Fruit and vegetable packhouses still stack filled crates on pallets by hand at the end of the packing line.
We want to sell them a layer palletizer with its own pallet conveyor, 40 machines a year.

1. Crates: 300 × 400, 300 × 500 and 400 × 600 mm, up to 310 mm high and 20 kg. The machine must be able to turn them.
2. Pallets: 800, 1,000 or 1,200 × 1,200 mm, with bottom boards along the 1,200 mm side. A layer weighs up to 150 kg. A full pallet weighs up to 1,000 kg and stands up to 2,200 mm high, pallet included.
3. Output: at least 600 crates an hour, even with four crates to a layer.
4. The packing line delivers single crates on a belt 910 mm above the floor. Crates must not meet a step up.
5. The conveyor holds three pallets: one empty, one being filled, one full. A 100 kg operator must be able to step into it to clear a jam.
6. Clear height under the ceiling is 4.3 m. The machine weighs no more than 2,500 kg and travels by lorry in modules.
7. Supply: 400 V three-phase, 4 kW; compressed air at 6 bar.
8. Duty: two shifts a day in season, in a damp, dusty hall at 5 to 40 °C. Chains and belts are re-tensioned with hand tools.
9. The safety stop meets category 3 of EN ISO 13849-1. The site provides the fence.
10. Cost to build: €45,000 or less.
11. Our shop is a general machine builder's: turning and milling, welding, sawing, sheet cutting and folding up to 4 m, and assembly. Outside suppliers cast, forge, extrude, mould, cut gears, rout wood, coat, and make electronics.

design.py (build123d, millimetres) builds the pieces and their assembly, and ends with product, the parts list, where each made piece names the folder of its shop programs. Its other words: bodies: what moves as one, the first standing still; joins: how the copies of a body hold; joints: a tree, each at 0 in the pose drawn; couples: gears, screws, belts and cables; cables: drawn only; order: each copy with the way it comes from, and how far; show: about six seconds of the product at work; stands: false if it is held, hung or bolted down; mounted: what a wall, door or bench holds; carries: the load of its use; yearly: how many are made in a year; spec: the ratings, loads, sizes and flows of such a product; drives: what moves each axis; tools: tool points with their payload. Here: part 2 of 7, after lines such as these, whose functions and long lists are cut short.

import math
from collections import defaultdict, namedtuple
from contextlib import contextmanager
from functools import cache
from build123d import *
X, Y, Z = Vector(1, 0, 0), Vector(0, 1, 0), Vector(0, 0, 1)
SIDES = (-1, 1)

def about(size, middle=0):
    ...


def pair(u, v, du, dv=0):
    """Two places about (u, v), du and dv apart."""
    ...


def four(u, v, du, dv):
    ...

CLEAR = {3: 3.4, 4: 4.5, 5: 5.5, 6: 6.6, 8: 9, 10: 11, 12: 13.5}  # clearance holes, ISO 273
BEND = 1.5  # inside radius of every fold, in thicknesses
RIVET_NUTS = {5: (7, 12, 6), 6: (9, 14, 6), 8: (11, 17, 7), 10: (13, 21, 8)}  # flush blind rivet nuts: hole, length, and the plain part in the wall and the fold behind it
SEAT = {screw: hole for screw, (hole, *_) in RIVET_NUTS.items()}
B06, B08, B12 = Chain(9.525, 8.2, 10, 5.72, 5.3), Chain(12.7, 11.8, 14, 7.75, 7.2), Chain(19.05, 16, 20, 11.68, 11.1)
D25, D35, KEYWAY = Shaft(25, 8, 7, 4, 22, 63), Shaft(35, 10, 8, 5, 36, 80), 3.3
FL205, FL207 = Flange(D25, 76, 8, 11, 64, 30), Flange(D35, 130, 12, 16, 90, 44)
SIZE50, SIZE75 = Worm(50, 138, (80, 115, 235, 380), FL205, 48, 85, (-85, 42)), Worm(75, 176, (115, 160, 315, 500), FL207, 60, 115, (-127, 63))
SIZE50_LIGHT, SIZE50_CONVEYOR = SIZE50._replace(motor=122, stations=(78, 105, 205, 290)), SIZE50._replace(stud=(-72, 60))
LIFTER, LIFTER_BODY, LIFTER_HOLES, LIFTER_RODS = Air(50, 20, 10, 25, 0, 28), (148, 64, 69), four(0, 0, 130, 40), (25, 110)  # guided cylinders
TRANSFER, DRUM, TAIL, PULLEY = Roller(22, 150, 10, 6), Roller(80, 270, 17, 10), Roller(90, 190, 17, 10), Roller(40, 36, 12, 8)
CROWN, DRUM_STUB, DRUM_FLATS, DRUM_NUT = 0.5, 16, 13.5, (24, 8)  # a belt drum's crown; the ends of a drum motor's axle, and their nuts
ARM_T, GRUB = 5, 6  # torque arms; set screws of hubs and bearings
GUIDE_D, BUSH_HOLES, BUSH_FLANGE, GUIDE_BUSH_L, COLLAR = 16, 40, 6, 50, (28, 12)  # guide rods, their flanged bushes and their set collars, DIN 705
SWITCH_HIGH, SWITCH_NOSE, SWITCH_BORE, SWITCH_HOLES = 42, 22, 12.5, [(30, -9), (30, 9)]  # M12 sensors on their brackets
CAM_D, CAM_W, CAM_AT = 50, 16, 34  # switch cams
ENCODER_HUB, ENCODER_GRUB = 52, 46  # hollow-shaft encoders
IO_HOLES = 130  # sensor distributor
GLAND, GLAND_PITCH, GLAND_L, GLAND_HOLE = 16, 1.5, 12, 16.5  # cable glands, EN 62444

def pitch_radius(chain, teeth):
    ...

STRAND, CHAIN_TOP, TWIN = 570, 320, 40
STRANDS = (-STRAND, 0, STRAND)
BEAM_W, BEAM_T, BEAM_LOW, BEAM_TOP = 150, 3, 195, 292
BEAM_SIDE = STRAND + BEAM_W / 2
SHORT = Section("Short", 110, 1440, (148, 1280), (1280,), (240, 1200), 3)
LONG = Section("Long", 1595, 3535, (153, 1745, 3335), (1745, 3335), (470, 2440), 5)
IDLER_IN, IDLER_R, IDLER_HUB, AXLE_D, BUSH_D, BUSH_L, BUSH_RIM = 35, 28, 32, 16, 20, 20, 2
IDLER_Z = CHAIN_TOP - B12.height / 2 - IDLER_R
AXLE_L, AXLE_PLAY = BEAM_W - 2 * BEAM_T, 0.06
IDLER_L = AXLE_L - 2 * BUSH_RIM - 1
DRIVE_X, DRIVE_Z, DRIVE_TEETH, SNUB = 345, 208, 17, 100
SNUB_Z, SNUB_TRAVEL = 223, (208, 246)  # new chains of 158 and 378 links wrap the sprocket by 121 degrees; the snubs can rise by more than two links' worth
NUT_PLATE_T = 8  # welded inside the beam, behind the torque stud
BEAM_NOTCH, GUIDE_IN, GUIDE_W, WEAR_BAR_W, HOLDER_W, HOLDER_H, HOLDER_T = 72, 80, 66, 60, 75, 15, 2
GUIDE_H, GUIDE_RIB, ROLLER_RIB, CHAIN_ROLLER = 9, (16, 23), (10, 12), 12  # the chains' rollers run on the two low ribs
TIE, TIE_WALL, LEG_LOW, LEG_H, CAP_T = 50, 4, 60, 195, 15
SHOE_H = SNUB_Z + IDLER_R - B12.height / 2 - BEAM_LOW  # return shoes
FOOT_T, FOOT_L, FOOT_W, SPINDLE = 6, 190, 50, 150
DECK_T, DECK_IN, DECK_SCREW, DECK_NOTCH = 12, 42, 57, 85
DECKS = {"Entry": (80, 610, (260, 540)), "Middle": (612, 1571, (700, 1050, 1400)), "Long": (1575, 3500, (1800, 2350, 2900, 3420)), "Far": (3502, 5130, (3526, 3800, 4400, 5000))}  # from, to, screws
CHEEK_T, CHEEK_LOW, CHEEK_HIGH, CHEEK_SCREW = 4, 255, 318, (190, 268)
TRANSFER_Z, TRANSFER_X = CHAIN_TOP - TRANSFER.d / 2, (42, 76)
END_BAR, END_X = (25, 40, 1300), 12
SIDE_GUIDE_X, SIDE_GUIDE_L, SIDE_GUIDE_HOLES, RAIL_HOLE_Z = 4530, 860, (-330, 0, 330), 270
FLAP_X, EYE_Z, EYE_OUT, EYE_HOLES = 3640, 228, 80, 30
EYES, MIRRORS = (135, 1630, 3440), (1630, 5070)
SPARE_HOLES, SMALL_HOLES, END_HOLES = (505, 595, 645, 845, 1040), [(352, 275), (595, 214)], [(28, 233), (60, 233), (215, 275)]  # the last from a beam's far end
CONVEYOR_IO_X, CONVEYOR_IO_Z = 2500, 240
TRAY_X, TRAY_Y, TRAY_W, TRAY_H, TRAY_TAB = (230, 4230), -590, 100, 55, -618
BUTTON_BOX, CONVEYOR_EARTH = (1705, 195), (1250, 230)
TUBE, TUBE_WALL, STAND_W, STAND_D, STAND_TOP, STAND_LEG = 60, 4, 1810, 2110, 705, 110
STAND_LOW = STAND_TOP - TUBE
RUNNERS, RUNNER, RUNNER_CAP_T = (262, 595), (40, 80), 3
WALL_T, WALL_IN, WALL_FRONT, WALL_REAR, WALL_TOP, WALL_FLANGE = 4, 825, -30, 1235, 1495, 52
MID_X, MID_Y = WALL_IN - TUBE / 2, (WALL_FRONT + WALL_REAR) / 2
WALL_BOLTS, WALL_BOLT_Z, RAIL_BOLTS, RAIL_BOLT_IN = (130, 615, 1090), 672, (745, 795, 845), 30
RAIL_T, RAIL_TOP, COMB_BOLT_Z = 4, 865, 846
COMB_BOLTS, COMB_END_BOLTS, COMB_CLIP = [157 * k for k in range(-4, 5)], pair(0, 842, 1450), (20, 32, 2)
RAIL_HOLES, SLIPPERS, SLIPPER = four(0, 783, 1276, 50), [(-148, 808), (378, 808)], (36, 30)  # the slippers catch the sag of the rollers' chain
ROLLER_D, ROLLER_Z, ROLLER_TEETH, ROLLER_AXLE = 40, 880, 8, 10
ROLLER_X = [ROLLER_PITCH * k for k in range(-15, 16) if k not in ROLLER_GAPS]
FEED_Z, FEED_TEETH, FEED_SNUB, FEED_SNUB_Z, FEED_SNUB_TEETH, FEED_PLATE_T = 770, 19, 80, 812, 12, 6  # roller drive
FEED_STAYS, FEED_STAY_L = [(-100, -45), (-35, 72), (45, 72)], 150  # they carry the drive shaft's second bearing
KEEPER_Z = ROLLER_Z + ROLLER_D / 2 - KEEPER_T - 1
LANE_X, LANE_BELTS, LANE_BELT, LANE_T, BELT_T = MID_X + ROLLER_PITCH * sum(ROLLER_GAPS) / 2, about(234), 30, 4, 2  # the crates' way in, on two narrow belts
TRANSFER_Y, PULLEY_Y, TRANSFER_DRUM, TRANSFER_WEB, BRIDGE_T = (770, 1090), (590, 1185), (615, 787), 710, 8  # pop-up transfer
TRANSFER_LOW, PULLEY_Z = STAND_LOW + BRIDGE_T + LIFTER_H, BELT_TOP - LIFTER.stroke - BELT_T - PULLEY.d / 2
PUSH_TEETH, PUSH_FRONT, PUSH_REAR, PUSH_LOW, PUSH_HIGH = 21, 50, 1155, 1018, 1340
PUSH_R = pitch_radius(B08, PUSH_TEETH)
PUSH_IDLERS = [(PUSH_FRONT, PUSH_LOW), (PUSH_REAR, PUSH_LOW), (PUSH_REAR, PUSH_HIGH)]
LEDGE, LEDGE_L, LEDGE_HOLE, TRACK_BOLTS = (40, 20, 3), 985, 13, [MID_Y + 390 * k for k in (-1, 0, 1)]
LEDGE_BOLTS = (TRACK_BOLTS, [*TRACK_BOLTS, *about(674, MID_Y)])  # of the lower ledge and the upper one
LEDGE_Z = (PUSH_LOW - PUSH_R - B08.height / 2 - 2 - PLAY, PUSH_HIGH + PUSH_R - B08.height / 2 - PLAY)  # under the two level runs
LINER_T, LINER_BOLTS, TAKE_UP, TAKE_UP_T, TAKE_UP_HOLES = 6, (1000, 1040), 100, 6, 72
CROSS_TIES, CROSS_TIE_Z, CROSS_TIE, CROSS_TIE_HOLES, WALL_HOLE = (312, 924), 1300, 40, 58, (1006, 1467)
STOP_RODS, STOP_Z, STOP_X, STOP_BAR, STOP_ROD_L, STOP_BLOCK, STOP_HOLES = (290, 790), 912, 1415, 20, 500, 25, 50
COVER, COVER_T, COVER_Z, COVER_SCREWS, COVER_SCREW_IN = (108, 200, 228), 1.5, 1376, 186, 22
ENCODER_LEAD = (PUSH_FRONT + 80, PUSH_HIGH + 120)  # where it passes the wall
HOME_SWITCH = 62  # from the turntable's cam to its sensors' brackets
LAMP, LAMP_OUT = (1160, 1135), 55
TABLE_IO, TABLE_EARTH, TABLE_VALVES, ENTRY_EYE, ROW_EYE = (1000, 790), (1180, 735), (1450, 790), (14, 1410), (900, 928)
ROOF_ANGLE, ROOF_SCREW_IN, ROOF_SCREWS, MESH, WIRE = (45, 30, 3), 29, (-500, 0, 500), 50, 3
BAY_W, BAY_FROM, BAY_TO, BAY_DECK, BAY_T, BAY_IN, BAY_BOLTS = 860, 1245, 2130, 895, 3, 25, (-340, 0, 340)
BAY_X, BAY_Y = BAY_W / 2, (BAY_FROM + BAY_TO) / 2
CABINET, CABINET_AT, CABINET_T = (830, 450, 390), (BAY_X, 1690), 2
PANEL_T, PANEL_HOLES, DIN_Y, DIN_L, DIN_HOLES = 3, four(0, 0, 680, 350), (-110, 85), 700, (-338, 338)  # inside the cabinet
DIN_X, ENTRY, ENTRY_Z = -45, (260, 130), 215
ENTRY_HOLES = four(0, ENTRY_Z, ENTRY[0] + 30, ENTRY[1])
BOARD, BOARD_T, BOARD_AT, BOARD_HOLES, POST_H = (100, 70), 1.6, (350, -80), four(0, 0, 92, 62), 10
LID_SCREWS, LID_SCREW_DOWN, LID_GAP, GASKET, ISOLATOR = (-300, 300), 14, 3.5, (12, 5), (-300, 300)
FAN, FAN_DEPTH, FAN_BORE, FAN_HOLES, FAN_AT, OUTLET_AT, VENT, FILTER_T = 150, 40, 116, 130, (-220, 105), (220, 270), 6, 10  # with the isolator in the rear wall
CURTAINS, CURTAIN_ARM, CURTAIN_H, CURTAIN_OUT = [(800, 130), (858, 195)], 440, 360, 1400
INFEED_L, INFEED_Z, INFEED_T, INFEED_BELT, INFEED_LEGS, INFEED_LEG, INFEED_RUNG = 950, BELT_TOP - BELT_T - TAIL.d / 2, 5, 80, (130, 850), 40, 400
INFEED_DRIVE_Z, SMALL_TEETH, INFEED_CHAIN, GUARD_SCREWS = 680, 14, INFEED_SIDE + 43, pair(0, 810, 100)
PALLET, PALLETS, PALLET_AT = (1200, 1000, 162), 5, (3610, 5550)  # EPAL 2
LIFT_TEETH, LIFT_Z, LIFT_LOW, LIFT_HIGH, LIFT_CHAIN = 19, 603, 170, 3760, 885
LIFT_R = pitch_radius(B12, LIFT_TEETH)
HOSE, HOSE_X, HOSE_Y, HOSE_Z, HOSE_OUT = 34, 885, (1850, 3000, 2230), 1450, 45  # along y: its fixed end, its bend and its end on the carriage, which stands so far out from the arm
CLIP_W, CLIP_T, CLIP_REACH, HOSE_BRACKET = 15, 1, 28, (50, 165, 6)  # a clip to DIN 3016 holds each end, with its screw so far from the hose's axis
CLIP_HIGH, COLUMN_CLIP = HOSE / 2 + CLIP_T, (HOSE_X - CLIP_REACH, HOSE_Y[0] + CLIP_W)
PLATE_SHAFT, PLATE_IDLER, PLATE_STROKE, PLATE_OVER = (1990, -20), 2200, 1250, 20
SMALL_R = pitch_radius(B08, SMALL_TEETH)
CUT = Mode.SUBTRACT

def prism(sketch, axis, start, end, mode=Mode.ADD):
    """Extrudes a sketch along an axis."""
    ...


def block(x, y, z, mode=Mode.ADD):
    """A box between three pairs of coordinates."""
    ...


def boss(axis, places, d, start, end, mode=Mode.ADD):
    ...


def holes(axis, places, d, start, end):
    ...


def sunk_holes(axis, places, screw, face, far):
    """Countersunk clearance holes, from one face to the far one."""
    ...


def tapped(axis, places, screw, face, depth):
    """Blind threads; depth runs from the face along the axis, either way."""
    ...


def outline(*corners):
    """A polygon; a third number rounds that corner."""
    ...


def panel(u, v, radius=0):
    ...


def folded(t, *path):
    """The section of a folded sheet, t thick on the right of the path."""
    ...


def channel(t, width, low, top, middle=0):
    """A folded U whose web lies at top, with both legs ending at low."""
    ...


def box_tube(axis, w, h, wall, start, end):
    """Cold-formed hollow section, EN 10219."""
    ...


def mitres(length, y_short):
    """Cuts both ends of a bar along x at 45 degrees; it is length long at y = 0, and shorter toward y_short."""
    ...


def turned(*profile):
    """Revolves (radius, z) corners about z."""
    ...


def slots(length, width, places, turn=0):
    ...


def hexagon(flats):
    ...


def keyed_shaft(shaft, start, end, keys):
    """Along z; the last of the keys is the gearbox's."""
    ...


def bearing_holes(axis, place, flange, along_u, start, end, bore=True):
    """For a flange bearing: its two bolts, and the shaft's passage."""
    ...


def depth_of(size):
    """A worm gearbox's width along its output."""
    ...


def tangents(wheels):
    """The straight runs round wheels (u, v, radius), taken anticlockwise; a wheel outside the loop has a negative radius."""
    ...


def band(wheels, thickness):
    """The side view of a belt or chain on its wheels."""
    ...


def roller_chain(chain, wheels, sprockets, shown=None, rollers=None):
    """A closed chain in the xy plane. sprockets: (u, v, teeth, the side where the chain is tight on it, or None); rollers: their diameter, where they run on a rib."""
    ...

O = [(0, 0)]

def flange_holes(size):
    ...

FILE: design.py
@cache
def make_guide_bush():
    with BuildPart() as part:
        prism(slots(BUSH_HOLES + 14, 30, O), "Z", 0, BUSH_FLANGE)
        boss("Z", O, 28, 0, GUIDE_BUSH_L)
        holes("Z", O, GUIDE_D + 0.1, 0, GUIDE_BUSH_L)
        holes("Z", pair(0, 0, BUSH_HOLES), CLEAR[5], 0, BUSH_FLANGE)
    return part.part


@cache
def make_barrel_sensor():
    """Looks along -z; its nut bears on z = 0."""
    with BuildPart() as part:
        boss("Z", O, 12, -SWITCH_NOSE - 4, 24)
        prism(hexagon(17), "Z", 0, 4)
        boss("Z", O, 8, 24, 34)
    return part.part


@cache
def make_photocell():
    """Under its hood, on an M10 stem; it looks along +y."""
    with BuildPart() as part:
        boss("Z", O, 10, -45, 60)
        prism(hexagon(17), "Z", 0, 8)
        block(about(22), about(44), (56, 92))
        prism(channel(2, 76, 62, 94), "Y", -35, 45)
    return part.part


@cache
def make_reflector():
    """Round, in its holder on an M10 stem; it faces +y."""
    with BuildPart() as part:
        boss("Z", O, 10, -20, 14)
        prism(hexagon(17), "Z", 0, 8)
        boss("Y", [(0, 47)], 76, -10, 10)
        fillet(part.edges().filter_by(GeomType.CIRCLE).filter_by(lambda e: e.radius > 30), 3)
    return part.part


@cache
def make_post_reflector():
    with BuildPart() as part:
        boss("Z", O, 10, -45, 55)
        prism(hexagon(17), "Z", 0, 8)
        prism(panel(about(56), (45, 105), 5), "Y", -6, 6)
    return part.part


@cache
def make_distributor():
    """Eight M12 ports."""
    with BuildPart() as part:
        prism(panel(about(IO_HOLES + 20), about(50), 8), "Z", 0, 8)
        prism(panel(about(IO_HOLES - 20), about(50), 4), "Z", 0, 22)
        boss("Z", [(x, y) for x in (-39, -13, 13, 39) for y in (-12, 12)], 14, 22, 32)
        holes("Z", pair(0, 0, IO_HOLES), CLEAR[5], 0, 8)
    return part.part


@cache
def make_valve_terminal(count):
    with BuildPart() as part:
        block(about(IO_HOLES + 20), about(70), (0, 8))
        block(about(IO_HOLES - 20), about(70), (0, 45))
        for k in range(count):
            block(about(22, 26 * k - 13 * (count - 1)), (-35, 45), (45, 110))
        if count == 4:
            boss("Y", [(13, 78)], 20, -60, -35)  # the knob of the right clamp's regulator
        holes("Z", pair(0, 0, IO_HOLES), CLEAR[5], 0, 8)
    return part.part


@cache
def make_air_unit():
    """Shut-off valve, two dump valves, filter-regulator and pressure switch, along x; +y is up in service."""
    with BuildPart() as part:
        block(about(IO_HOLES + 20), about(40), (0, 8))
        block(about(IO_HOLES - 20), about(50), (0, 62))
        boss("Y", [(28, 35)], 44, -125, 0)
        boss("Y", [(28, 35), (-28, 35)], 36, 0, 75)
        boss("Y", [(-28, 35)], 36, -75, 0)  # the second dump valve, under the first
        boss("Z", [(28, 0)], 42, 62, 84)
        block(about(26, -28), about(26), (62, 90))
        holes("Z", pair(0, 0, IO_HOLES), CLEAR[5], 0, 8)
    return part.part


@cache
def make_hose_clip():
    """On z = 0, about its screw; the hose runs along y."""
    with BuildPart() as part:
        boss("Y", [(CLIP_REACH, CLIP_HIGH)], 2 * CLIP_HIGH, *about(CLIP_W))
        block((-CLIP_W / 2, CLIP_REACH), about(CLIP_W), (0, 2 * CLIP_T))
        holes("Y", [(CLIP_REACH, CLIP_HIGH)], HOSE, *about(CLIP_W))
        holes("Z", O, CLEAR[6], 0, 2 * CLIP_T)
    return part.part


@cache
def make_encoder(size):
    """Hollow-shaft encoder with its tether, placed like a gearmotor."""
    with BuildPart() as part:
        boss("Z", O, 90, 0, 40)
        prism(torque_arm_outline(size, 42), "Z", -ARM_T, 0)
        holes("Z", O, size.bearing.shaft.d + 14.1, -ARM_T, 40)
        holes("Z", [size.stud], CLEAR[10], -ARM_T, 0)
    return part.part


@cache
def make_encoder_hub(shaft):
    with BuildPart() as part:
        boss("Z", O, shaft.d + 14, 0, ENCODER_HUB)
        holes("Z", O, shaft.d, 0, ENCODER_HUB)
        holes("Y", [(0, ENCODER_GRUB)], GRUB, 0, 50)
    return part.part


@cache
def make_buffer(size):
    with BuildPart() as part:
        turned((0, -size.stud), (size.screw / 2, -size.stud), (size.screw / 2, 0), (size.d / 2, 0), (size.d / 2, size.high, size.d // 10), (0, size.high))
    return part.part


@cache
def make_cable_tray():
    """Wire basket; z = 0 is its top, where its tabs meet the cross ties."""
    with BuildPart() as part:
        length = TRAY_X[1] - TRAY_X[0]
        for y, z in [(s * (TRAY_W / 2 - 2), z) for s in SIDES for z in (-9, -34)] + [(s * 16, 3 - TRAY_H) for s in SIDES]:
            block((0, length), about(4, y), about(4, z))
        for x in tray_tabs():
            block(about(30, x - TRAY_X[0]), (-TRAY_W / 2 - 1, TRAY_TAB - TRAY_Y + 12), (-3, 0))
            block(about(30, x - TRAY_X[0]), (-TRAY_W / 2 - 1, -TRAY_W / 2 + 2), (-10, 0))
            holes("Z", [(x - TRAY_X[0], TRAY_TAB - TRAY_Y)], CLEAR[6], -3, 0)
        hoop = outline((-TRAY_W / 2 - 1, -8), (-TRAY_W / 2 - 1, -TRAY_H), (TRAY_W / 2 + 1, -TRAY_H), (TRAY_W / 2 + 1, -8), (TRAY_W / 2 - 3, -8), (TRAY_W / 2 - 3, 4 - TRAY_H), (3 - TRAY_W / 2, 4 - TRAY_H), (3 - TRAY_W / 2, -8))
        extrude([Plane.YZ.offset(x) * hoop.face() for x in range(75, length, 100)], amount=4, clean=False)
    return part.part


def tray_tabs():
    return [s.start + x for s in (SHORT, LONG) for x in s.ties if s.start + x < TRAY_X[1]]


@cache
def make_button_box():
    with BuildPart() as part:
        prism(panel(about(105), about(210), 8), "Z", 0, 104)
        boss("X", [(-40, 35), (40, 35)], 24, -80, 0)
    return part.part


@cache
def make_button_lid():
    with BuildPart() as part:
        prism(panel(about(105), about(210), 8), "Z", 104, 114)
        chamfer(part.edges().group_by(Axis.Z)[-1], 3)
        holes("Z", four(0, 0, 80, 185), 8, 110, 114)
    return part.part


@cache
def make_box_button():
    with BuildPart() as part:
        turned((0, 114), (15, 114), (15, 126), (11, 126), (11, 138, 3), (0, 138))
    return part.part


@cache
def make_light_curtain():
    """Upright bar with its muting arm."""
    with BuildPart() as part:
        prism(panel(about(46), about(50), 8), "Z", 0, CURTAIN_H)
        prism(panel(about(34), (0, 56), 6), "X", 0, CURTAIN_ARM)
        holes("X", [(0, 90), (0, CURTAIN_H - 60)], CLEAR[6], *about(46))  # for the screws that hold it to the fence in service
    return part.part


@cache
def make_lamp_base():
    with BuildPart() as part:
        turned((0, -14), (6, -14), (6, 0), (20, 0), (20, 10), (11, 14), (11, 70), (31, 85), (31, 120), (0, 120))
    return part.part


@cache
def make_lamp_lens():
    with BuildPart() as part:
        turned((0, 0), (31, 0), (31, 48, 3), (0, 48))
    return part.part


@cache
def make_button(head):
    """22 mm panel button; its ring nut grips the panel, whose face is z = 0."""
    with BuildPart() as part:
        turned((0, -45), (11, -45), (11, 0), (15, 0), (15, 10), (head / 2, 10.5), (head / 2, head - 8, 3), (0, head - 8))
    return part.part


@cache
def make_thin_nut(d, flats, high):
    with BuildPart() as part:
        prism(hexagon(flats), "Z", 0, high)
        holes("Z", O, d, 0, high)
    return part.part


@cache
def make_washer(bore, d, t):
    with BuildPart() as part:
        boss("Z", O, d, 0, t)
        holes("Z", O, bore, 0, t)
    return part.part


@cache
def make_rivet_nut(screw):
    with BuildPart() as part:  # without the fold that forms behind the wall
        d, length, plain = RIVET_NUTS[screw]
        boss("Z", O, d, -length, 0)
        holes("Z", O, screw, -length, 0)
        holes("Z", O, CLEAR[screw], -plain, 0)
    return part.part


@cache
def make_cable_gland():
    with BuildPart() as part:
        turned((5.1, -GLAND_L), (GLAND / 2, -GLAND_L), (GLAND / 2, 0), (9.5, 0), (9.5, 22, 3), (5.1, 22))
        for low, high in ((0, 4), (8, 17)):
            prism(hexagon(20), "Z", low, high)
        holes("Z", O, 10.2, 0, 22)
    return part.part


@cache
def make_mains_plug():
    """IEC 60309, five poles; it lies along x with its gland at x = 0."""
    with BuildPart() as part:
        revolve(outline((0, 0), (0, 13), (25, 16), (35, 30, 5), (105, 32), (105, 28), (142, 28), (142, 25), (108, 25), (108, 0)), Axis.X)
        boss("X", [(15 * math.cos(k * math.tau / 5), 15 * math.sin(k * math.tau / 5)) for k in range(5)], 5, 108, 138)
    return part.part


@cache
def make_display():
    with BuildPart() as part:
        prism(panel(about(154), about(80), 5), "Z", 0, 6)
        block(about(124), about(60), (-35, 0))
        block(about(90), about(58), (2, 5), CUT)
        block(about(84), about(52), (5, 6), CUT)
        holes("Z", pair(0, 0, 140), CLEAR[5], 0, 6)
    return part.part


@cache
def make_screen():
    with BuildPart() as part:
        block(about(90), about(58), (2, 5))
    return part.part


@cache
def make_din_rail():
    """EN 60715, 35 x 7.5."""
    with BuildPart() as part:
        half = [(13.5, 0), (13.5, 6.5), (17.5, 6.5), (17.5, 7.5), (12.5, 7.5), (12.5, 1)]
        prism(outline(*half, *[(-y, z) for y, z in half[::-1]]), "X", *about(DIN_L))
        holes("Z", [(x, 0) for x in DIN_HOLES], CLEAR[5], 0, 1)
    return part.part


# Rail-mounted devices: rating, colour, grams, (width, length, height), rail, places along it
DEVICES = {
    "Breaker": ("circuit breaker 3P+N 400 V 16 A, DIN rail", "white", 480, (72, 85, 70), 0, (-280,)),
    "Power supply": ("power supply 400 V to 24 V 10 A 240 W, DIN rail", "grey", 900, (63, 125, 115), 0, (-205,)),
    "Fuse block": ("fuse terminals 24 V, nine ways of 2 A, DIN rail", "grey", 160, (56, 72, 58), 0, (-138,)),
    "PLC": ("PLC 24 V 15 W, 48 inputs, 32 outputs, two counter inputs, one SSI input, DIN rail", "dark grey", 800, (200, 90, 85), 0, (-3,)),
    "Safety relay": ("modular safety relay 24 V 6 W, category 3, for a stop button and two light curtains with muting, five safe outputs with feedback inputs, DIN rail", "yellow", 450, (68, 100, 115), 0, (140,)),
    "Contactor": ("contactor 400 V 18 A, coil 24 V 5 W, DIN rail", "dark grey", 380, (45, 80, 95), 0, (205, 255)),
    "Large inverter": ("frequency inverter 400 V 1.5 kW 4.1 A with STO, brake output and brake resistor, DIN rail", "dark grey", 1100, (72, 145, 135), 1, (-290, -212)),
    "Inverter": ("frequency inverter 400 V 0.37 kW 1.5 A with STO and brake output, DIN rail", "dark grey", 800, (72, 145, 110), 1, (-134, -56)),
    "Brake relay": ("brake contactor 400 V 2 A with rectifier, coil 24 V, DIN rail", "white", 120, (18, 90, 75), 1, (-5, 16, 37, 58)),
    "Motor starter": ("motor starter 400 V 2.4 A with overload trip, coil 24 V, DIN rail", "grey", 300, (23, 100, 115), 1, (84, 110, 136, 162, 188, 214)),
    "Terminal strip": ("terminal blocks 500 V 24 A with earth terminals, DIN rail", "grey", 350, (96, 60, 48), 1, (279,)),
}


@cache
def make_device(name):
    width, length, height = DEVICES[name][3]
    with BuildPart() as part:
        prism(outline(*[(s * y, z) for s in SIDES for y, z in [(0.3 * length, height), (0.3 * length, 0.7 * height), (length / 2, 0.7 * height), (length / 2, 3), (18.5, 3), (16.9, 6.5), (17.5, 6.5), (17.5, 7.5)][::s]]), "X", *about(width))
    return part.part


ENTRIES = [(y, z) for z in (-45, -15, 15, 45) for y in range(-105, 106, 30)]


@cache
def make_cable_entry():
    """Membrane plate that seals and grips 32 cables."""
    with BuildPart() as part:
        prism(panel(about(ENTRY[0] + 50), about(ENTRY[1] + 24), 8), "Z", 0, 12)
        holes("Z", ENTRIES, 14, 0, 12)
        holes("Z", [(u, v - ENTRY_Z) for u, v in ENTRY_HOLES], CLEAR[5], 0, 12)
    return part.part


@cache
def make_fan_frame():
    with BuildPart() as part:
        prism(panel(about(FAN), about(FAN), 6), "Z", 0, FAN_DEPTH)
        holes("Z", O, FAN_BORE, 0, FAN_DEPTH)
        for sides in ((FAN_BORE + 2, 6), (6, FAN_BORE + 2)):
            block(*map(about, sides), (FAN_DEPTH - 4, FAN_DEPTH))
        boss("Z", O, 40, 10, FAN_DEPTH)
        tapped("Z", four(0, 0, FAN_HOLES, FAN_HOLES), 5, 0, 12)
    return part.part


@cache
def make_fan_wheel():
    with BuildPart() as part:
        boss("Z", O, 48, 6, FAN_DEPTH - 6)
        with PolarLocations(38, 7), Locations((0, 0, FAN_DEPTH / 2)):
            Box(34, 28, 1.5, rotation=(40, 0, 0))
        holes("Z", O, 40.1, 9.9, FAN_DEPTH)
    return part.part


@cache
def make_filter():
    with BuildPart() as part:
        prism(panel(about(FAN), about(FAN), 6), "Z", 0, FILTER_T)
        prism(vents(0, 0), "Z", 0, FILTER_T, CUT)
        holes("Z", four(0, 0, FAN_HOLES, FAN_HOLES), CLEAR[5], 0, FILTER_T)
    return part.part


def vents(u, v):
    return slots(FAN_BORE, VENT, [(u, v + 10 * k) for k in range(-5, 6)])


@cache
def make_lid_gasket():
    """Under the lid's face, which is z = 0; the cabinet's rim presses into it."""
    with BuildPart() as part:
        (wide, thick), length, width = GASKET, CABINET[0] + 2 * CABINET_T, CABINET[1]
        block(about(length), about(width), (-thick, 0))
        fillet(part.edges().group_by(Axis.Z)[-1], BEND * CABINET_T)
        block(about(length - 2 * wide), about(width - 2 * wide), (-thick, 0), CUT)
    return part.part


@cache
def make_pillar(d):
    with BuildPart() as part:
        prism(hexagon(1.5 * d + 1), "Z", 0, POST_H)
        boss("Z", O, d, -d - 3, 0)
        tapped("Z", O, d, POST_H, -8)
    return part.part


@cache
def make_roof_mesh():
    """Welded wire, cut to the roof's frame."""
    with BuildPart() as part:
        width, depth = 2 * (WALL_IN + WALL_T - ROOF_ANGLE[0] + 9), WALL_REAR - WALL_FRONT - 2 * (ROOF_ANGLE[0] - 9)
        across, along = round(width / MESH), round(depth / MESH)
        du, dv = (width - WIRE) / across, (depth - WIRE) / along
        meshes = [Wire.make_rect(du - WIRE, dv - WIRE, Plane((du * (i - (across - 1) / 2), dv * (j - (along - 1) / 2), 0))) for i in range(across) for j in range(along)]
        extrude(Face(Wire.make_rect(width, depth), meshes), amount=WIRE, dir=Z)
    return part.part


@cache
def make_pallet():
    length, width, height = PALLET
    with BuildPart() as part:
        for y in (-1, 0, 1):
            lane = about(145, y * (width - 145) / 2)
            block(about(length), lane, (0, 22))
            block(about(length), lane, (height - 44, height - 22))
            for x in (-1, 0, 1):
                block(about(145, x * (length - 145) / 2), lane, (22, height - 44))
        for k in range(-3, 4):
            block(about(125, k * (length - 125) / 6), about(width), (height - 22, height))
    return part.part


@cache
def make_conveyor_chain(section):
    """In (x, z) of its beam."""
    drive = (DRIVE_X, DRIVE_Z)
    wheels = [(section.length - IDLER_IN, IDLER_Z, IDLER_R), (IDLER_IN, IDLER_Z, IDLER_R), (DRIVE_X - SNUB, SNUB_Z, -IDLER_R), (*drive, pitch_radius(B12, DRIVE_TEETH)), (DRIVE_X + SNUB, SNUB_Z, -IDLER_R)]
    return roller_chain(B12, wheels, [(*drive, DRIVE_TEETH, None)], shown=0, rollers=CHAIN_ROLLER)


@cache
def make_roller_chain():
    """In (x, z) from the table's middle; its upper run lies on all the rollers' sprockets."""
    r, snub = pitch_radius(B06, ROLLER_TEETH), pitch_radius(B06, FEED_SNUB_TEETH)
    wheels = [(ROLLER_X[-1], ROLLER_Z, r), (ROLLER_X[0], ROLLER_Z, r), (-FEED_SNUB, FEED_SNUB_Z, -snub), (0, FEED_Z, pitch_radius(B06, FEED_TEETH)), (FEED_SNUB, FEED_SNUB_Z, -snub)]
    sprockets = [(x, ROLLER_Z, ROLLER_TEETH, None) for x in ROLLER_X] + [(s * FEED_SNUB, FEED_SNUB_Z, FEED_SNUB_TEETH, None) for s in SIDES]
    return roller_chain(B06, wheels, sprockets + [(0, FEED_Z, FEED_TEETH, None)])


@cache
def make_pusher_chain():
    """In (y, z) of the table."""
    centres = [*PUSH_IDLERS, (PUSH_FRONT, PUSH_HIGH)]
    return roller_chain(B08, [(*c, PUSH_R) for c in centres], [(*c, PUSH_TEETH, (0, 1 if c[1] == PUSH_HIGH else -1)) for c in centres], shown=3)


@cache
def make_infeed_chain():
    centres = [(0, INFEED_DRIVE_Z), (0, INFEED_Z)]
    return roller_chain(B08, [(*c, SMALL_R) for c in centres], [(*c, SMALL_TEETH, None) for c in centres])


@cache
def make_lift_chain():
    """In (y, z) of the mast: the carriage hangs in the front run, the counterweight in the rear one."""
    return roller_chain(B12, [(LIFT_LOW, LIFT_Z, LIFT_R), (LIFT_HIGH, LIFT_Z, LIFT_R)], [(LIFT_LOW, LIFT_Z, LIFT_TEETH, (0, -1)), (LIFT_HIGH, LIFT_Z, LIFT_TEETH, (0, 1))])


@cache
def make_plate_chain():
    centres = [PLATE_SHAFT, (PLATE_SHAFT[0], PLATE_IDLER)]
    return roller_chain(B08, [(*c, SMALL_R) for c in centres], [(*c, SMALL_TEETH, (1, 0)) for c in centres])


@cache
def make_flat_belt(centres, drum, width):
    with BuildPart() as part:
        prism(band([(u, 0, (drum + BELT_T) / 2) for u in about(centres)], BELT_T), "Z", *about(width))
    return part.part


@cache
def make_transfer_belt():
    """In (y, z) of the table."""
    with BuildPart() as part:
        front, rear = [(y, PULLEY_Z, (PULLEY.d + BELT_T) / 2) for y in PULLEY_Y]
        prism(band([front, (*TRANSFER_DRUM, (DRUM.d + BELT_T) / 2), rear], BELT_T), "Z", *about(LANE_BELT))
    return part.part


# ================================================================ pieces that the modules share
def torque_arm_outline(size, radius):
    """Round the output, with a nose to the stud."""
    stud = Vector(*size.stud)
    with BuildSketch(mode=Mode.PRIVATE) as sketch:
        Circle(radius)
        with Locations(stud):
            Circle(16)
        Polygon(*[p for run in tangents([(0, 0, radius), (stud.X, stud.Y, 16)]) for p in run], align=None)
    return sketch.sketch


def torque_arm(size):
    with BuildPart() as part:
        prism(torque_arm_outline(size, size.circle / 2 + 14), "Z", *about(ARM_T))
        holes("Z", O, 0.8 * size.centres + 7, *about(ARM_T))
        holes("Z", flange_holes(size), CLEAR[8], *about(ARM_T))
        holes("Z", [size.stud], CLEAR[10], *about(ARM_T))
    return part.part


@cache
def make_torque_arm():
    return torque_arm(SIZE50)


@cache
def make_conveyor_torque_arm():
    return torque_arm(SIZE50_CONVEYOR)


@cache
def make_lift_torque_arm():
    return torque_arm(SIZE75)


SPACER = (25, 6)


def spacer(size):
    with BuildPart() as part:
        boss("Z", O, SPACER[0], 0, size.gap - ARM_T)
        holes("Z", O, SPACER[0] - 2 * SPACER[1], 0, size.gap)
    return part.part


@cache
def make_torque_spacer():
    return spacer(SIZE50)


@cache
def make_lift_spacer():
    return spacer(SIZE75)


@cache
def make_foot_plate():
    with BuildPart() as part:
        prism(slots(FOOT_L, FOOT_W, O), "Z", 0, FOOT_T)
        holes("Z", pair(0, 0, FOOT_L - FOOT_W), CLEAR[12], 0, FOOT_T)  # M12 anchors
        holes("Z", O, 16.4, 0, FOOT_T)
    return part.part


@cache
def make_table_foot():
    with BuildPart() as part:
        prism(panel(about(130), about(75), 8), "Z", 0, FOOT_T)
        holes("Z", pair(0, 0, 90), CLEAR[12], 0, FOOT_T)
        holes("Z", O, 16.4, 0, FOOT_T)
    return part.part


def tube_cap(size, wall, screw):
    with BuildPart() as part:
        prism(panel(about(size), about(size), 2 * wall), "Z", -CAP_T, 0)
        holes("Z", O, screw, -CAP_T, 0)
    return part.part


@cache
def make_leg_cap():
    return tube_cap(TIE, TIE_WALL, 16)


@cache
def make_stand_cap():
    return tube_cap(TUBE, TUBE_WALL, 16)


@cache
def make_small_cap():
    return tube_cap(INFEED_LEG, 3, 16)


@cache
def make_tie_cap():
    with BuildPart() as part:
        prism(panel(about(CROSS_TIE_HOLES + 26), about(CROSS_TIE), 6), "Z", -CAP_T, 0)
        holes("Z", pair(0, 0, CROSS_TIE_HOLES), 10, -CAP_T, 0)
    return part.part


def tube(axis, w, h, wall, length):
    with BuildPart() as part:
        box_tube(axis, w, h, wall, *about(length))
    return part.part


def round_tube(d, wall, length):
    with BuildPart() as part:
        boss("X", O, d, *about(length))
        holes("X", O, d - 2 * wall, *about(length))
    return part.part


@cache
def make_switch_bracket():
    with BuildPart() as part:
        prism(folded(4, (42, 0), (0, 0), (0, SWITCH_HIGH + 16)), "Y", *about(36))
        holes("Z", SWITCH_HOLES, CLEAR[5], 0, 4)
        holes("X", [(0, SWITCH_HIGH)], SWITCH_BORE, 0, 4)
    return part.part


def switch_holes(u, v, du, dv):
    """The screws of a bracket that stands at (u, v) with its foot along (du, dv)."""
    return [(u + a * du - b * dv, v + a * dv + b * du) for a, b in SWITCH_HOLES]


@cache
def make_switch_cam():
    """A collar; the head of its clamping screw trips the sensor."""
    with BuildPart() as part:
        r, bore = CAM_D / 2, D25.d / 2 + 0.05
        turned((bore + 0.5, 0), (r - 1, 0), (r, 1), (r, CAM_W - 1), (r - 1, CAM_W), (bore + 0.5, CAM_W), (bore, CAM_W - 0.5), (bore, 0.5))
        holes("X", [(0, CAM_W / 2)], 8, 0, CAM_D)
    return part.part


# ================================================================ pallet conveyor
def along(section, places):
    """Those of the places that lie on this section, from its start."""
    return [x - section.start for x in places if 0 < x - section.start < section.length]


def inserts(section):
    """What lies in a guide holder: (from, to, screws)."""
    ends = (GUIDE_IN, *section.green, section.length - GUIDE_IN)
    counts = (2, section.screws, 2)
    return [(a, b, [a + 40 + k * (b - a - 80) / (n - 1) for k in range(n)]) for a, b, n in zip(ends, ends[1:], counts)]


def guide_screws(section):
    return [(x, 0) for *_, screws in inserts(section) for x in screws]


def axles(section):
    return [(IDLER_IN, IDLER_Z), (section.length - IDLER_IN, IDLER_Z), *pair(DRIVE_X, SNUB_Z, 2 * SNUB)]


def beam(section):
    length, wide = section.length, about(BEAM_W)
    flat = BEAM_TOP - (BEND + 1) * BEAM_T
    with BuildPart() as part:
        prism(channel(BEAM_T, BEAM_W, BEAM_LOW, BEAM_TOP), "X", 0, length)
        for end, way in ((0, 1), (length, -1)):  # the web is open over the end idlers, and the sides run on as ears
            block((end, end + way * BEAM_NOTCH), wide, (flat, BEAM_TOP), CUT)
            for s in SIDES:
                block((end, end + way * (BEAM_NOTCH - 6)), (s * wide[1], s * AXLE_L / 2), (flat, IDLER_Z + 15))
        prism(slots(80, 30, [(DRIVE_X, DRIVE_Z - 25)], 90), "Y", *wide, CUT)
        prism(slots(SNUB_TRAVEL[1] - SNUB_TRAVEL[0] + CLEAR[8], CLEAR[8], pair(DRIVE_X, sum(SNUB_TRAVEL) / 2, 2 * SNUB), 90), "Y", *wide, CUT)
        holes("Y", axles(section)[:2], CLEAR[8], *wide)
        holes("Y", [p for x in section.ties for p in pair(x, BEAM_LOW, TIE - 6)], 6, *wide)  # nicks that the welder sets the ties to
        bearing_holes("Y", (DRIVE_X, DRIVE_Z), FL205, True, *wide, bore=False)
        holes("Y", [(DRIVE_X + SIZE50_CONVEYOR.stud[0], DRIVE_Z + SIZE50_CONVEYOR.stud[1])], CLEAR[10], *wide)
        fittings = [p for x in along(section, {*EYES, *MIRRORS}) for p in pair(x, EYE_Z, EYE_HOLES)]
        fittings += [(x, RAIL_HOLE_Z) for x in along(section, [SIDE_GUIDE_X + dx for dx in SIDE_GUIDE_HOLES] + [*about(100, FLAP_X)])]
        fittings += [(x, CHEEK_SCREW[1]) for x in along(section, CHEEK_SCREW[:1])]
        holes("Y", fittings, SEAT[6], *wide)
        holes("Y", [(x, RAIL_HOLE_Z) for x in SPARE_HOLES], CLEAR[8], *wide)
        holes("Y", SMALL_HOLES + [(length - x, z) for x, z in END_HOLES], CLEAR[6], *wide)
        for x in along(section, CONVEYOR_EARTH[:1]):
            holes("Y", [(x, CONVEYOR_EARTH[1])], CLEAR[6], AXLE_L / 2, wide[1])
        tops = guide_screws(section) + [(x, s * DECK_SCREW) for *_, screws in DECKS.values() for x in along(section, screws) for s in SIDES]
        holes("Z", tops, SEAT[5], flat, BEAM_TOP)
        for x in along(section, [CONVEYOR_IO_X]):
            holes("Y", pair(x, CONVEYOR_IO_Z, IO_HOLES), SEAT[5], AXLE_L / 2, wide[1])
    return part.part


@cache
def make_short_beam():
    return beam(SHORT)


@cache
def make_long_beam():
    return beam(LONG)


@cache
def make_nut_plate():
    """About the torque stud; it spreads the stud's moment into the beam's side and fold, and leaves room for the snub's hub."""
    with BuildPart() as part:
        prism(outline((-15, 16, 3), (-15, -6), (-5, -20), (47, -20, 3), (47, 16, 3)), "Z", 0, NUT_PLATE_T)
        holes("Z", O, 10, 0, NUT_PLATE_T)
    return part.part


def holder(section):
    """A rolled channel that takes the chain guides."""
    with BuildPart() as part:
        length = (GUIDE_IN, section.length - GUIDE_IN)
        block(length, about(HOLDER_W), (0, HOLDER_H))
        block(length, about(HOLDER_W - 2 * HOLDER_T), (HOLDER_T, HOLDER_H), CUT)
        holes("Z", guide_screws(section), CLEAR[5], 0, HOLDER_T)
    return part.part


@cache
def make_short_holder():
    return holder(SHORT)


@cache
def make_long_holder():
    return holder(LONG)


def insert(section, k, ribbed=True):
    """The green guide in the middle of a strand, or a black bar at its end; all are polyethylene."""
    start, end, screws = inserts(section)[k]
    with BuildPart() as part:
        length, top = (0, end - start), GUIDE_RIB[1] if k == 1 else GUIDE_H
        block(length, about(GUIDE_W if k == 1 else WEAR_BAR_W), (0, GUIDE_H))
        block(length, about(GUIDE_RIB[0]), (0, top))
        for y in about(TWIN) * ribbed:
            block(length, about(ROLLER_RIB[0], y), (0, ROLLER_RIB[1]))
        sunk_holes("Z", [(x - start, 0) for x in screws], 5, top, 0)
    return part.part


@cache
def make_short_guide():
    return insert(SHORT, 1)


@cache
def make_long_guide():
    return insert(LONG, 1)


@cache
def make_short_wear_bar():
    return insert(SHORT, 0, ribbed=False)


@cache
def make_middle_wear_bar():
    return insert(LONG, 0)


@cache
def make_long_wear_bar():
    return insert(LONG, 2)


@cache
def make_conveyor_tie():
    with BuildPart() as part:
        box_tube("Y", TIE, TIE, TIE_WALL, -BEAM_SIDE, BEAM_SIDE)
        holes("Z", [(0, y) for y in STRANDS], CLEAR[8], 0, TIE / 2)
        holes("Z", [(0, y) for y in STRANDS], 15, -TIE / 2, 0)  # lets the screw's head through to the upper wall
        holes("Z", O, 17, -TIE / 2, 0)  # room for the middle foot's spindle
        holes("Z", [(0, TRAY_TAB)], SEAT[6], -TIE / 2, 0)
    return part.part


@cache
def make_conveyor_leg():
    """Its open top falls outward, toward -y."""
    with BuildPart() as part:
        box_tube("Z", TIE, TIE, TIE_WALL, 0, LEG_H)
        prism(outline((TIE / 2, LEG_H), (-TIE / 2, LEG_H), (-TIE / 2, LEG_H - TIE)), "X", *about(TIE), CUT)
    return part.part


@cache
def make_end_guard():
    with BuildPart() as part:
        prism(panel(about(BEAM_W), (160, 245), 4), "X", -BEAM_T, 0)
    return part.part


@cache
def make_return_shoe():
    with BuildPart() as part:
        prism(outline((-35, 0), (35, 0), (35, SHOE_H - 6), (29, SHOE_H), (-29, SHOE_H), (-35, SHOE_H - 6)), "Y", *about(GUIDE_W))
        tapped("Z", O, 8, 0, 24)
    return part.part


IDLER_PROFILE = [(IDLER_HUB / 2, IDLER_L / 2), (IDLER_HUB / 2, 36), (IDLER_R - B12.height / 2, 32), (IDLER_R - B12.height / 2, 9), (IDLER_R - 1, 7)]  # from an end to the middle flange
IDLER_BORE = 17.5


@cache
def make_idler_wheel():
    with BuildPart() as part:
        end = IDLER_L / 2
        half = [(IDLER_BORE / 2, end - BUSH_L - 1), (BUSH_D / 2, end - BUSH_L - 1), (BUSH_D / 2, end - 0.5), (BUSH_D / 2 + 0.5, end), (IDLER_HUB / 2 - 0.5, end), (IDLER_HUB / 2, end - 0.5), *IDLER_PROFILE[1:]]
        turned(*half, *[(r, -z) for r, z in half[::-1]])
    return part.part


@cache
def make_idler_axle():
    with BuildPart() as part:
        r, end = (AXLE_D - AXLE_PLAY) / 2, AXLE_L / 2
        turned((0, -end), (r - 0.5, -end), (r, 0.5 - end), (r, end - 0.5), (r - 0.5, end), (0, end))
        for s in SIDES:
            tapped("Z", O, 8, s * end, -s * 20)
    return part.part


GEARBOX_MIDDLE = SIZE50.gap + depth_of(SIZE50) / 2

GEARBOX_END = SIZE50.gap + depth_of(SIZE50)
CONVEYOR_SHAFT = (D25, -BEAM_SIDE - 35, BEAM_SIDE + GEARBOX_END, (*STRANDS, BEAM_SIDE + GEARBOX_MIDDLE))


@cache
def make_conveyor_shaft():
    return keyed_shaft(*CONVEYOR_SHAFT)


def deck(name, flap=0):
    """flap: the side, -1 or 1, where it is cut out round a pallet flap."""
    start, end, screws = DECKS[name]
    half, inner, r = STRAND / 2 - DECK_IN, STRAND / 2 - DECK_NOTCH, 6
    if name in ("Middle", "Far"):
        section = SHORT if name == "Middle" else LONG
        notch = section.start + section.length - BEAM_NOTCH - 4
        side = [(start, half), (notch, half), (notch, inner, r), (end, inner)]
    else:
        notch = CHEEK_SCREW[0] + 22 if name == "Entry" else LONG.start + BEAM_NOTCH + 4
        side = [(start, inner), (notch, inner, r), (notch, half), (end, half)]
    with BuildPart() as part:
        prism(outline(*[(x - start, -y, *more) for x, y, *more in side], *[(x - start, y, *more) for x, y, *more in side[::-1]]), "Z", 0, DECK_T)
        sunk_holes("Z", [(x - start, s * (STRAND / 2 - DECK_SCREW)) for x in screws for s in SIDES], 5, DECK_T, 0)
        if flap:
            across = sorted((flap * ((STRAND - BEAM_W) / 2 - 80), flap * STRAND / 2))
            prism(panel(about(180, FLAP_X - start), across, r), "Z", 0, DECK_T, CUT)
    return part.part


@cache
def make_entry_deck():
    return deck("Entry")


@cache
def make_middle_deck():
    return deck("Middle")


@cache
def make_long_deck():
    return deck("Long")


@cache
def make_left_far_deck():
    return deck("Far", -1)


@cache
def make_right_far_deck():
    return deck("Far", 1)


@cache
def make_entry_cheek():
    with BuildPart() as part:
        tail = CHEEK_SCREW[0] + 16
        prism(outline((END_X, CHEEK_HIGH - END_BAR[1]), (70, CHEEK_LOW, 10), (tail, CHEEK_LOW, 5), (tail, BEAM_TOP - 4, 5), (100, CHEEK_HIGH, 10), (END_X, CHEEK_HIGH)), "Y", *about(CHEEK_T))
        holes("Y", [(x, TRANSFER_Z) for x in TRANSFER_X] + [CHEEK_SCREW], CLEAR[6], *about(CHEEK_T))
        holes("Y", [(SHORT.start + IDLER_IN, IDLER_Z)], CLEAR[8], *about(CHEEK_T))
    return part.part


JOINT_SPAN = LONG.start - SHORT.start - SHORT.length + 2 * IDLER_IN


@cache
def make_joint_cheek():
    with BuildPart() as part:
        half = JOINT_SPAN / 2 + 18
        prism(outline((-half, CHEEK_LOW, 5), (half, CHEEK_LOW, 5), (half, IDLER_Z + 15, 5), (12, CHEEK_HIGH, 8), (-12, CHEEK_HIGH, 8), (-half, IDLER_Z + 15, 5)), "Y", *about(CHEEK_T))
        holes("Y", [(0, TRANSFER_Z)], CLEAR[6], *about(CHEEK_T))
        holes("Y", pair(0, IDLER_Z, JOINT_SPAN), CLEAR[8], *about(CHEEK_T))
    return part.part


@cache
def make_end_bar():
    return tube("Y", END_BAR[0], END_BAR[1], 2, END_BAR[2])


@cache
def make_side_guide():
    """Bolted to a beam's side, which is y = 0; it flares outward, toward +y."""
    with BuildPart() as part:
        prism(folded(3, (0, 258), (0, 375), (18, 402)), "X", *about(SIDE_GUIDE_L))
        holes("Y", [(x, RAIL_HOLE_Z) for x in SIDE_GUIDE_HOLES], CLEAR[6], 0, 3)
    return part.part


@cache
def make_pallet_flap():
    with BuildPart() as part:
        prism(folded(3, (0, 256), (0, 304), (75, 304)), "X", *about(170))
        holes("Y", pair(0, RAIL_HOLE_Z, 100), CLEAR[6], 0, 3)
    return part.part


EYE_SHELF = 250


def eye_bracket(out):
    with BuildPart() as part:
        prism(folded(4, (0, EYE_Z - 14), (0, EYE_SHELF + 4), (out + 18, EYE_SHELF + 4)), "X", *about(52))
        holes("Y", pair(0, EYE_Z, EYE_HOLES), CLEAR[6], 0, 4)
        holes("Z", [(0, out)], CLEAR[10], EYE_SHELF, EYE_SHELF + 4)
    return part.part


@cache
def make_eye_bracket():
    return eye_bracket(EYE_OUT)


# ================================================================ row table
def stand_rail(length, side_holes=(), top_holes=()):
    """Mitred; its outer face is y = 0."""
    with BuildPart() as part:
        prism(panel((0, TUBE), about(TUBE), 2 * TUBE_WALL), "X", *about(length))
        prism(panel((TUBE_WALL, TUBE - TUBE_WALL), about(TUBE - 2 * TUBE_WALL), TUBE_WALL), "X", *about(length), CUT)
        mitres(length, 1)
        if side_holes:
            holes("Y", [(x, WALL_BOLT_Z - STAND_LOW - TUBE / 2) for x in side_holes], SEAT[8], 0, TUBE_WALL)
            holes("Z", [(x, TUBE / 2 - 5) for x in top_holes], SEAT[8], 0, TUBE / 2)
            holes("Z", [(STAND_D / 2 - y, TUBE / 2 + x) for x, y in switch_holes(*ENTRY_EYE, -1, 0)], SEAT[5], 0, TUBE / 2)
    return part.part


@cache
def make_stand_front():
    return stand_rail(STAND_W + TUBE)


@cache
def make_stand_right():
    return stand_rail(STAND_D + TUBE)


@cache
def make_stand_left():
    return stand_rail(STAND_D + TUBE, [STAND_D / 2 - y for y in WALL_BOLTS], [STAND_D / 2 - BAY_Y - y for y in BAY_BOLTS])


@cache
def make_wall_bearer():
    with BuildPart() as part:
        box_tube("Y", TUBE, TUBE, TUBE_WALL, *about(STAND_D - TUBE))
        holes("X", [(y - STAND_D / 2, WALL_BOLT_Z - STAND_LOW - TUBE / 2) for y in WALL_BOLTS], SEAT[8], 0, TUBE / 2)
    return part.part


@cache
def make_stand_cross():
    return tube("X", TUBE, TUBE, TUBE_WALL, 2 * WALL_IN - 2 * TUBE)


@cache
def make_bay_bearer():
    with BuildPart() as part:
        box_tube("Y", TUBE, TUBE, TUBE_WALL, WALL_REAR - BAY_Y, STAND_D - TUBE / 2 - BAY_Y)
        holes("Z", [(5, y) for y in BAY_BOLTS], SEAT[8], 0, TUBE / 2)
    return part.part


@cache
def make_stand_leg():
    return tube("Z", TUBE, TUBE, TUBE_WALL, STAND_LOW - STAND_LEG)


@cache
def make_runner():
    return tube("Y", *RUNNER, 3, STAND_D + TUBE - 2 * RUNNER_CAP_T)


@cache
def make_runner_cap():
    with BuildPart() as part:
        prism(panel(*map(about, RUNNER), 6), "Z", 0, RUNNER_CAP_T)
    return part.part


BRIDGE_X = (RUNNERS[0] - LANE_X - 10, RUNNERS[1] - LANE_X + 10)


@cache
def make_transfer_bridge():
    with BuildPart() as part:
        prism(panel(BRIDGE_X, about(100), 8), "Z", 0, BRIDGE_T)
        holes("Z", LIFTER_HOLES, CLEAR[LIFTER.thread], 0, BRIDGE_T)
    return part.part


def drum_slot(end, y, z, wide):
    """From a cheek's front end; the belts pull the drum motor to its closed end."""
    block(wide, (end, y + DRUM_STUB / 2 + 0.2), about(DRUM_FLATS + 0.3, z), CUT)


@cache
def make_transfer_frame():
    """About the lane; the belts slide on its two lips."""
    with BuildPart() as part:
        out, lip, top, bend = DRUM.length / 2 + LANE_T, LANE_BELTS[1] - LANE_BELT / 2 - 2, PULLEY_Z + PULLEY.d / 2, (BEND + 1) * LANE_T
        wide, front, rear = (-out, out), PULLEY_Y[0] - 35, PULLEY_Y[1] + 15
        prism(folded(LANE_T, (lip, top), (out, top), (out, TRANSFER_LOW), (-out, TRANSFER_LOW), (-out, top), (-lip, top)), "Y", front, rear)
        for ends in ((front, PULLEY_Y[0] + 25), (PULLEY_Y[1] - 25, rear)):
            block(wide, ends, (top - bend, top), CUT)
        block(wide, (front, TRANSFER_WEB), (TRANSFER_LOW, TRANSFER_LOW + bend), CUT)
        drum_slot(front, *TRANSFER_DRUM, wide)
        prism(slots(29, CLEAR[PULLEY.screw], [(PULLEY_Y[0] - 8, PULLEY_Z)]), "X", *wide, CUT)  # to tension each belt
        holes("X", [(PULLEY_Y[1], PULLEY_Z)], CLEAR[PULLEY.screw], *wide)
        holes("Z", [(u, v + y) for u, v in LIFTER_HOLES for y in TRANSFER_Y], CLEAR[LIFTER.thread], TRANSFER_LOW, TRANSFER_LOW + LANE_T)
    return part.part


@cache
def make_roller_motor_plate():
    """About the drive shaft, seen from the gearmotor."""
    with BuildPart() as part:
        prism(panel((-115, 70), (STAND_LOW + 10 - FEED_Z, 84), 8), "Z", -FEED_PLATE_T, 0)
        bearing_holes("Z", (0, 0), FL205, True, -FEED_PLATE_T, 0)
        holes("Z", [SIZE50.stud], CLEAR[10], -FEED_PLATE_T, 0)
        holes("Z", FEED_STAYS, CLEAR[8], -FEED_PLATE_T, 0)
    return part.part


@cache
def make_bearing_plate():
    with BuildPart() as part:
        prism(outline((-115, -58, 8), (60, -58, 8), (60, 84, 8), (-50, 84, 8), (-115, -20, 8)), "Z", 0, FEED_PLATE_T)
        bearing_holes("Z", (0, 0), FL205, True, 0, FEED_PLATE_T)
        holes("Z", FEED_STAYS, CLEAR[8], 0, FEED_PLATE_T)
    return part.part


@cache
def make_bearing_stay():
    return tapped_rod(FEED_STAY_L, 8)


TURN_SWITCHES = [(math.cos(a), math.sin(a)) for a in (math.radians(-45), math.radians(45))]  # seen from the cam, in the table's (x, y)


@cache
def make_turntable_bridge():
    with BuildPart() as part:
        prism(panel(BRIDGE_X, about(240), 8), "Z", 0, BRIDGE_T)
        bearing_holes("Z", (0, 0), FL205, False, 0, BRIDGE_T)
        holes("Z", [(-SIZE50.stud[1], -SIZE50.stud[0])], CLEAR[10], 0, BRIDGE_T)
        holes("Z", [p for u, v in TURN_SWITCHES for p in switch_holes(HOME_SWITCH * u, HOME_SWITCH * v, u, v)], 5, 0, BRIDGE_T)
    return part.part


def wall(side):
    """A side wall of the table; its inner face is x = 0."""
    out, tip = side * WALL_T, side * (WALL_T - WALL_FLANGE)
    web, corner, front = (0, out), (BEND + 1) * WALL_T + 1, (WALL_FRONT, WALL_FRONT + WALL_T)
    with BuildPart() as part:
        block(web, (WALL_FRONT + corner, WALL_REAR - corner), (STAND_TOP, WALL_TOP - corner))
        block(web, (TUBE / 2 + 5, WALL_REAR - corner), (STAND_LOW + 5, STAND_TOP))
        prism(folded(WALL_T, *[(tip, WALL_FRONT), (out, WALL_FRONT), (out, WALL_REAR), (tip, WALL_REAR)][::-side]), "Z", STAND_TOP, WALL_TOP - corner)
        prism(folded(WALL_T, *[(out, WALL_TOP - 30), (out, WALL_TOP), (tip, WALL_TOP)][::-side]), "Y", WALL_FRONT + corner, WALL_REAR - corner)
        holes("Y", [(out - side * (WALL_T + RAIL_BOLT_IN), z) for z in RAIL_BOLTS], CLEAR[10], WALL_FRONT, WALL_REAR)
        holes("Z", [(out - side * ROOF_SCREW_IN, MID_Y + y) for y in ROOF_SCREWS], SEAT[6], WALL_TOP - WALL_T, WALL_TOP)
        holes("X", [(y, WALL_BOLT_Z) for y in WALL_BOLTS], CLEAR[8], *web)
        bearing_holes("X", (PUSH_FRONT, PUSH_HIGH), FL205, True, *web)
        prism(slots(33, CLEAR[12], PUSH_IDLERS), "X", *web, CUT)
        holes("X", [p for c in PUSH_IDLERS for p in four(*c, TAKE_UP_HOLES, TAKE_UP_HOLES)], SEAT[6], *web)
        holes("X", [(y, z - LEDGE_HOLE) for z, row in zip(LEDGE_Z, LEDGE_BOLTS) for y in row] + [(y, z) for y in TRACK_BOLTS for z in LINER_BOLTS] + [WALL_HOLE], CLEAR[6], *web)
        holes("X", [p for y in CROSS_TIES for p in pair(y, CROSS_TIE_Z, CROSS_TIE_HOLES)], CLEAR[10], *web)
        holes("X", [(y, z) for y in STOP_RODS for z in (STOP_Z, STOP_Z + 120)], GUIDE_D + 5, *web)  # either hand of the row stop
        holes("X", [(PUSH_FRONT - SIZE50.stud[1], PUSH_HIGH - SIZE50.stud[0])], CLEAR[10], *web)
        if side > 0:
            holes("X", [p for y in STOP_RODS for p in pair(y, STOP_Z, STOP_HOLES)], SEAT[6], *web)
            holes("X", pair(*TABLE_IO, IO_HOLES), SEAT[5], *web)
            holes("X", [TABLE_EARTH], CLEAR[6], *web)
            holes("X", [ROW_EYE], SWITCH_BORE, *web)
        else:
            holes("Y", [(out + COVER_SCREW_IN + WALL_T, z) for z in about(COVER_SCREWS, COVER_Z)], SEAT[6], *front)
            holes("X", pair(LAMP[0] + 30, LAMP[1], 0, 30), SEAT[5], *web)
            holes("X", [ENCODER_LEAD], GLAND_HOLE, *web)
    return part.part


@cache
def make_left_wall():
    return wall(-1)


@cache
def make_right_wall():
    return wall(1)


@cache
def make_roller_rail():
    """Its outer face is y = 0."""
    with BuildPart() as part:
        web = (0, RAIL_T)
        prism(folded(RAIL_T, (45, STAND_TOP), (0, STAND_TOP), (0, RAIL_TOP)), "X", *about(2 * (WALL_IN - 8)))
        holes("Y", [(s * (WALL_IN - RAIL_BOLT_IN), z) for s in SIDES for z in RAIL_BOLTS], CLEAR[10], *web)
        holes("Y", [(x, COMB_BOLT_Z) for x in COMB_BOLTS], CLEAR[8], *web)
        holes("Y", COMB_END_BOLTS + SLIPPERS, CLEAR[10], *web)
        holes("Y", RAIL_HOLES, CLEAR[6], *web)
        prism(slots(54, CLEAR[8], pair(0, FEED_SNUB_Z - 20, 2 * FEED_SNUB), 90), "Y", *web, CUT)
    return part.part


@cache
def make_roller_comb():
    with BuildPart() as part:
        web = (0, RAIL_T)
        block(about(2 * ROLLER_X[-1] + 70), web, (COMB_BOLT_Z - 14, ROLLER_Z + 2))
        boss("Y", [(x, ROLLER_Z) for x in ROLLER_X], 36, *web)
        block(about(2 * ROLLER_X[-1] + 70), web, (KEEPER_Z, KEEPER_Z + 10), CUT)
        holes("Y", [(x, ROLLER_Z) for x in ROLLER_X], ROLLER_AXLE + 0.3, *web)
        holes("Y", [(x, COMB_BOLT_Z) for x in COMB_BOLTS], CLEAR[8], *web)
        holes("Y", COMB_END_BOLTS, CLEAR[10], *web)
    return part.part


@cache
def make_comb_clip():
    """A plate washer that reaches up to the rail's edge."""
    with BuildPart() as part:
        wide, high, t = COMB_CLIP
        prism(panel(about(wide), (RAIL_TOP - COMB_BOLT_Z - high, RAIL_TOP - COMB_BOLT_Z), 2), "Z", 0, t)
        holes("Z", O, CLEAR[8], 0, t)
    return part.part


@cache
def make_chain_slipper():
    """Its face at z = 0 lies on the rail."""
    with BuildPart() as part:
        r, length = SLIPPER[0] / 2, SLIPPER[1]
        turned((0, 0), (r, 0), (r, 1 - length), (r - 1, -length), (0, -length))
        tapped("Z", O, 10, 0, -20)
    return part.part
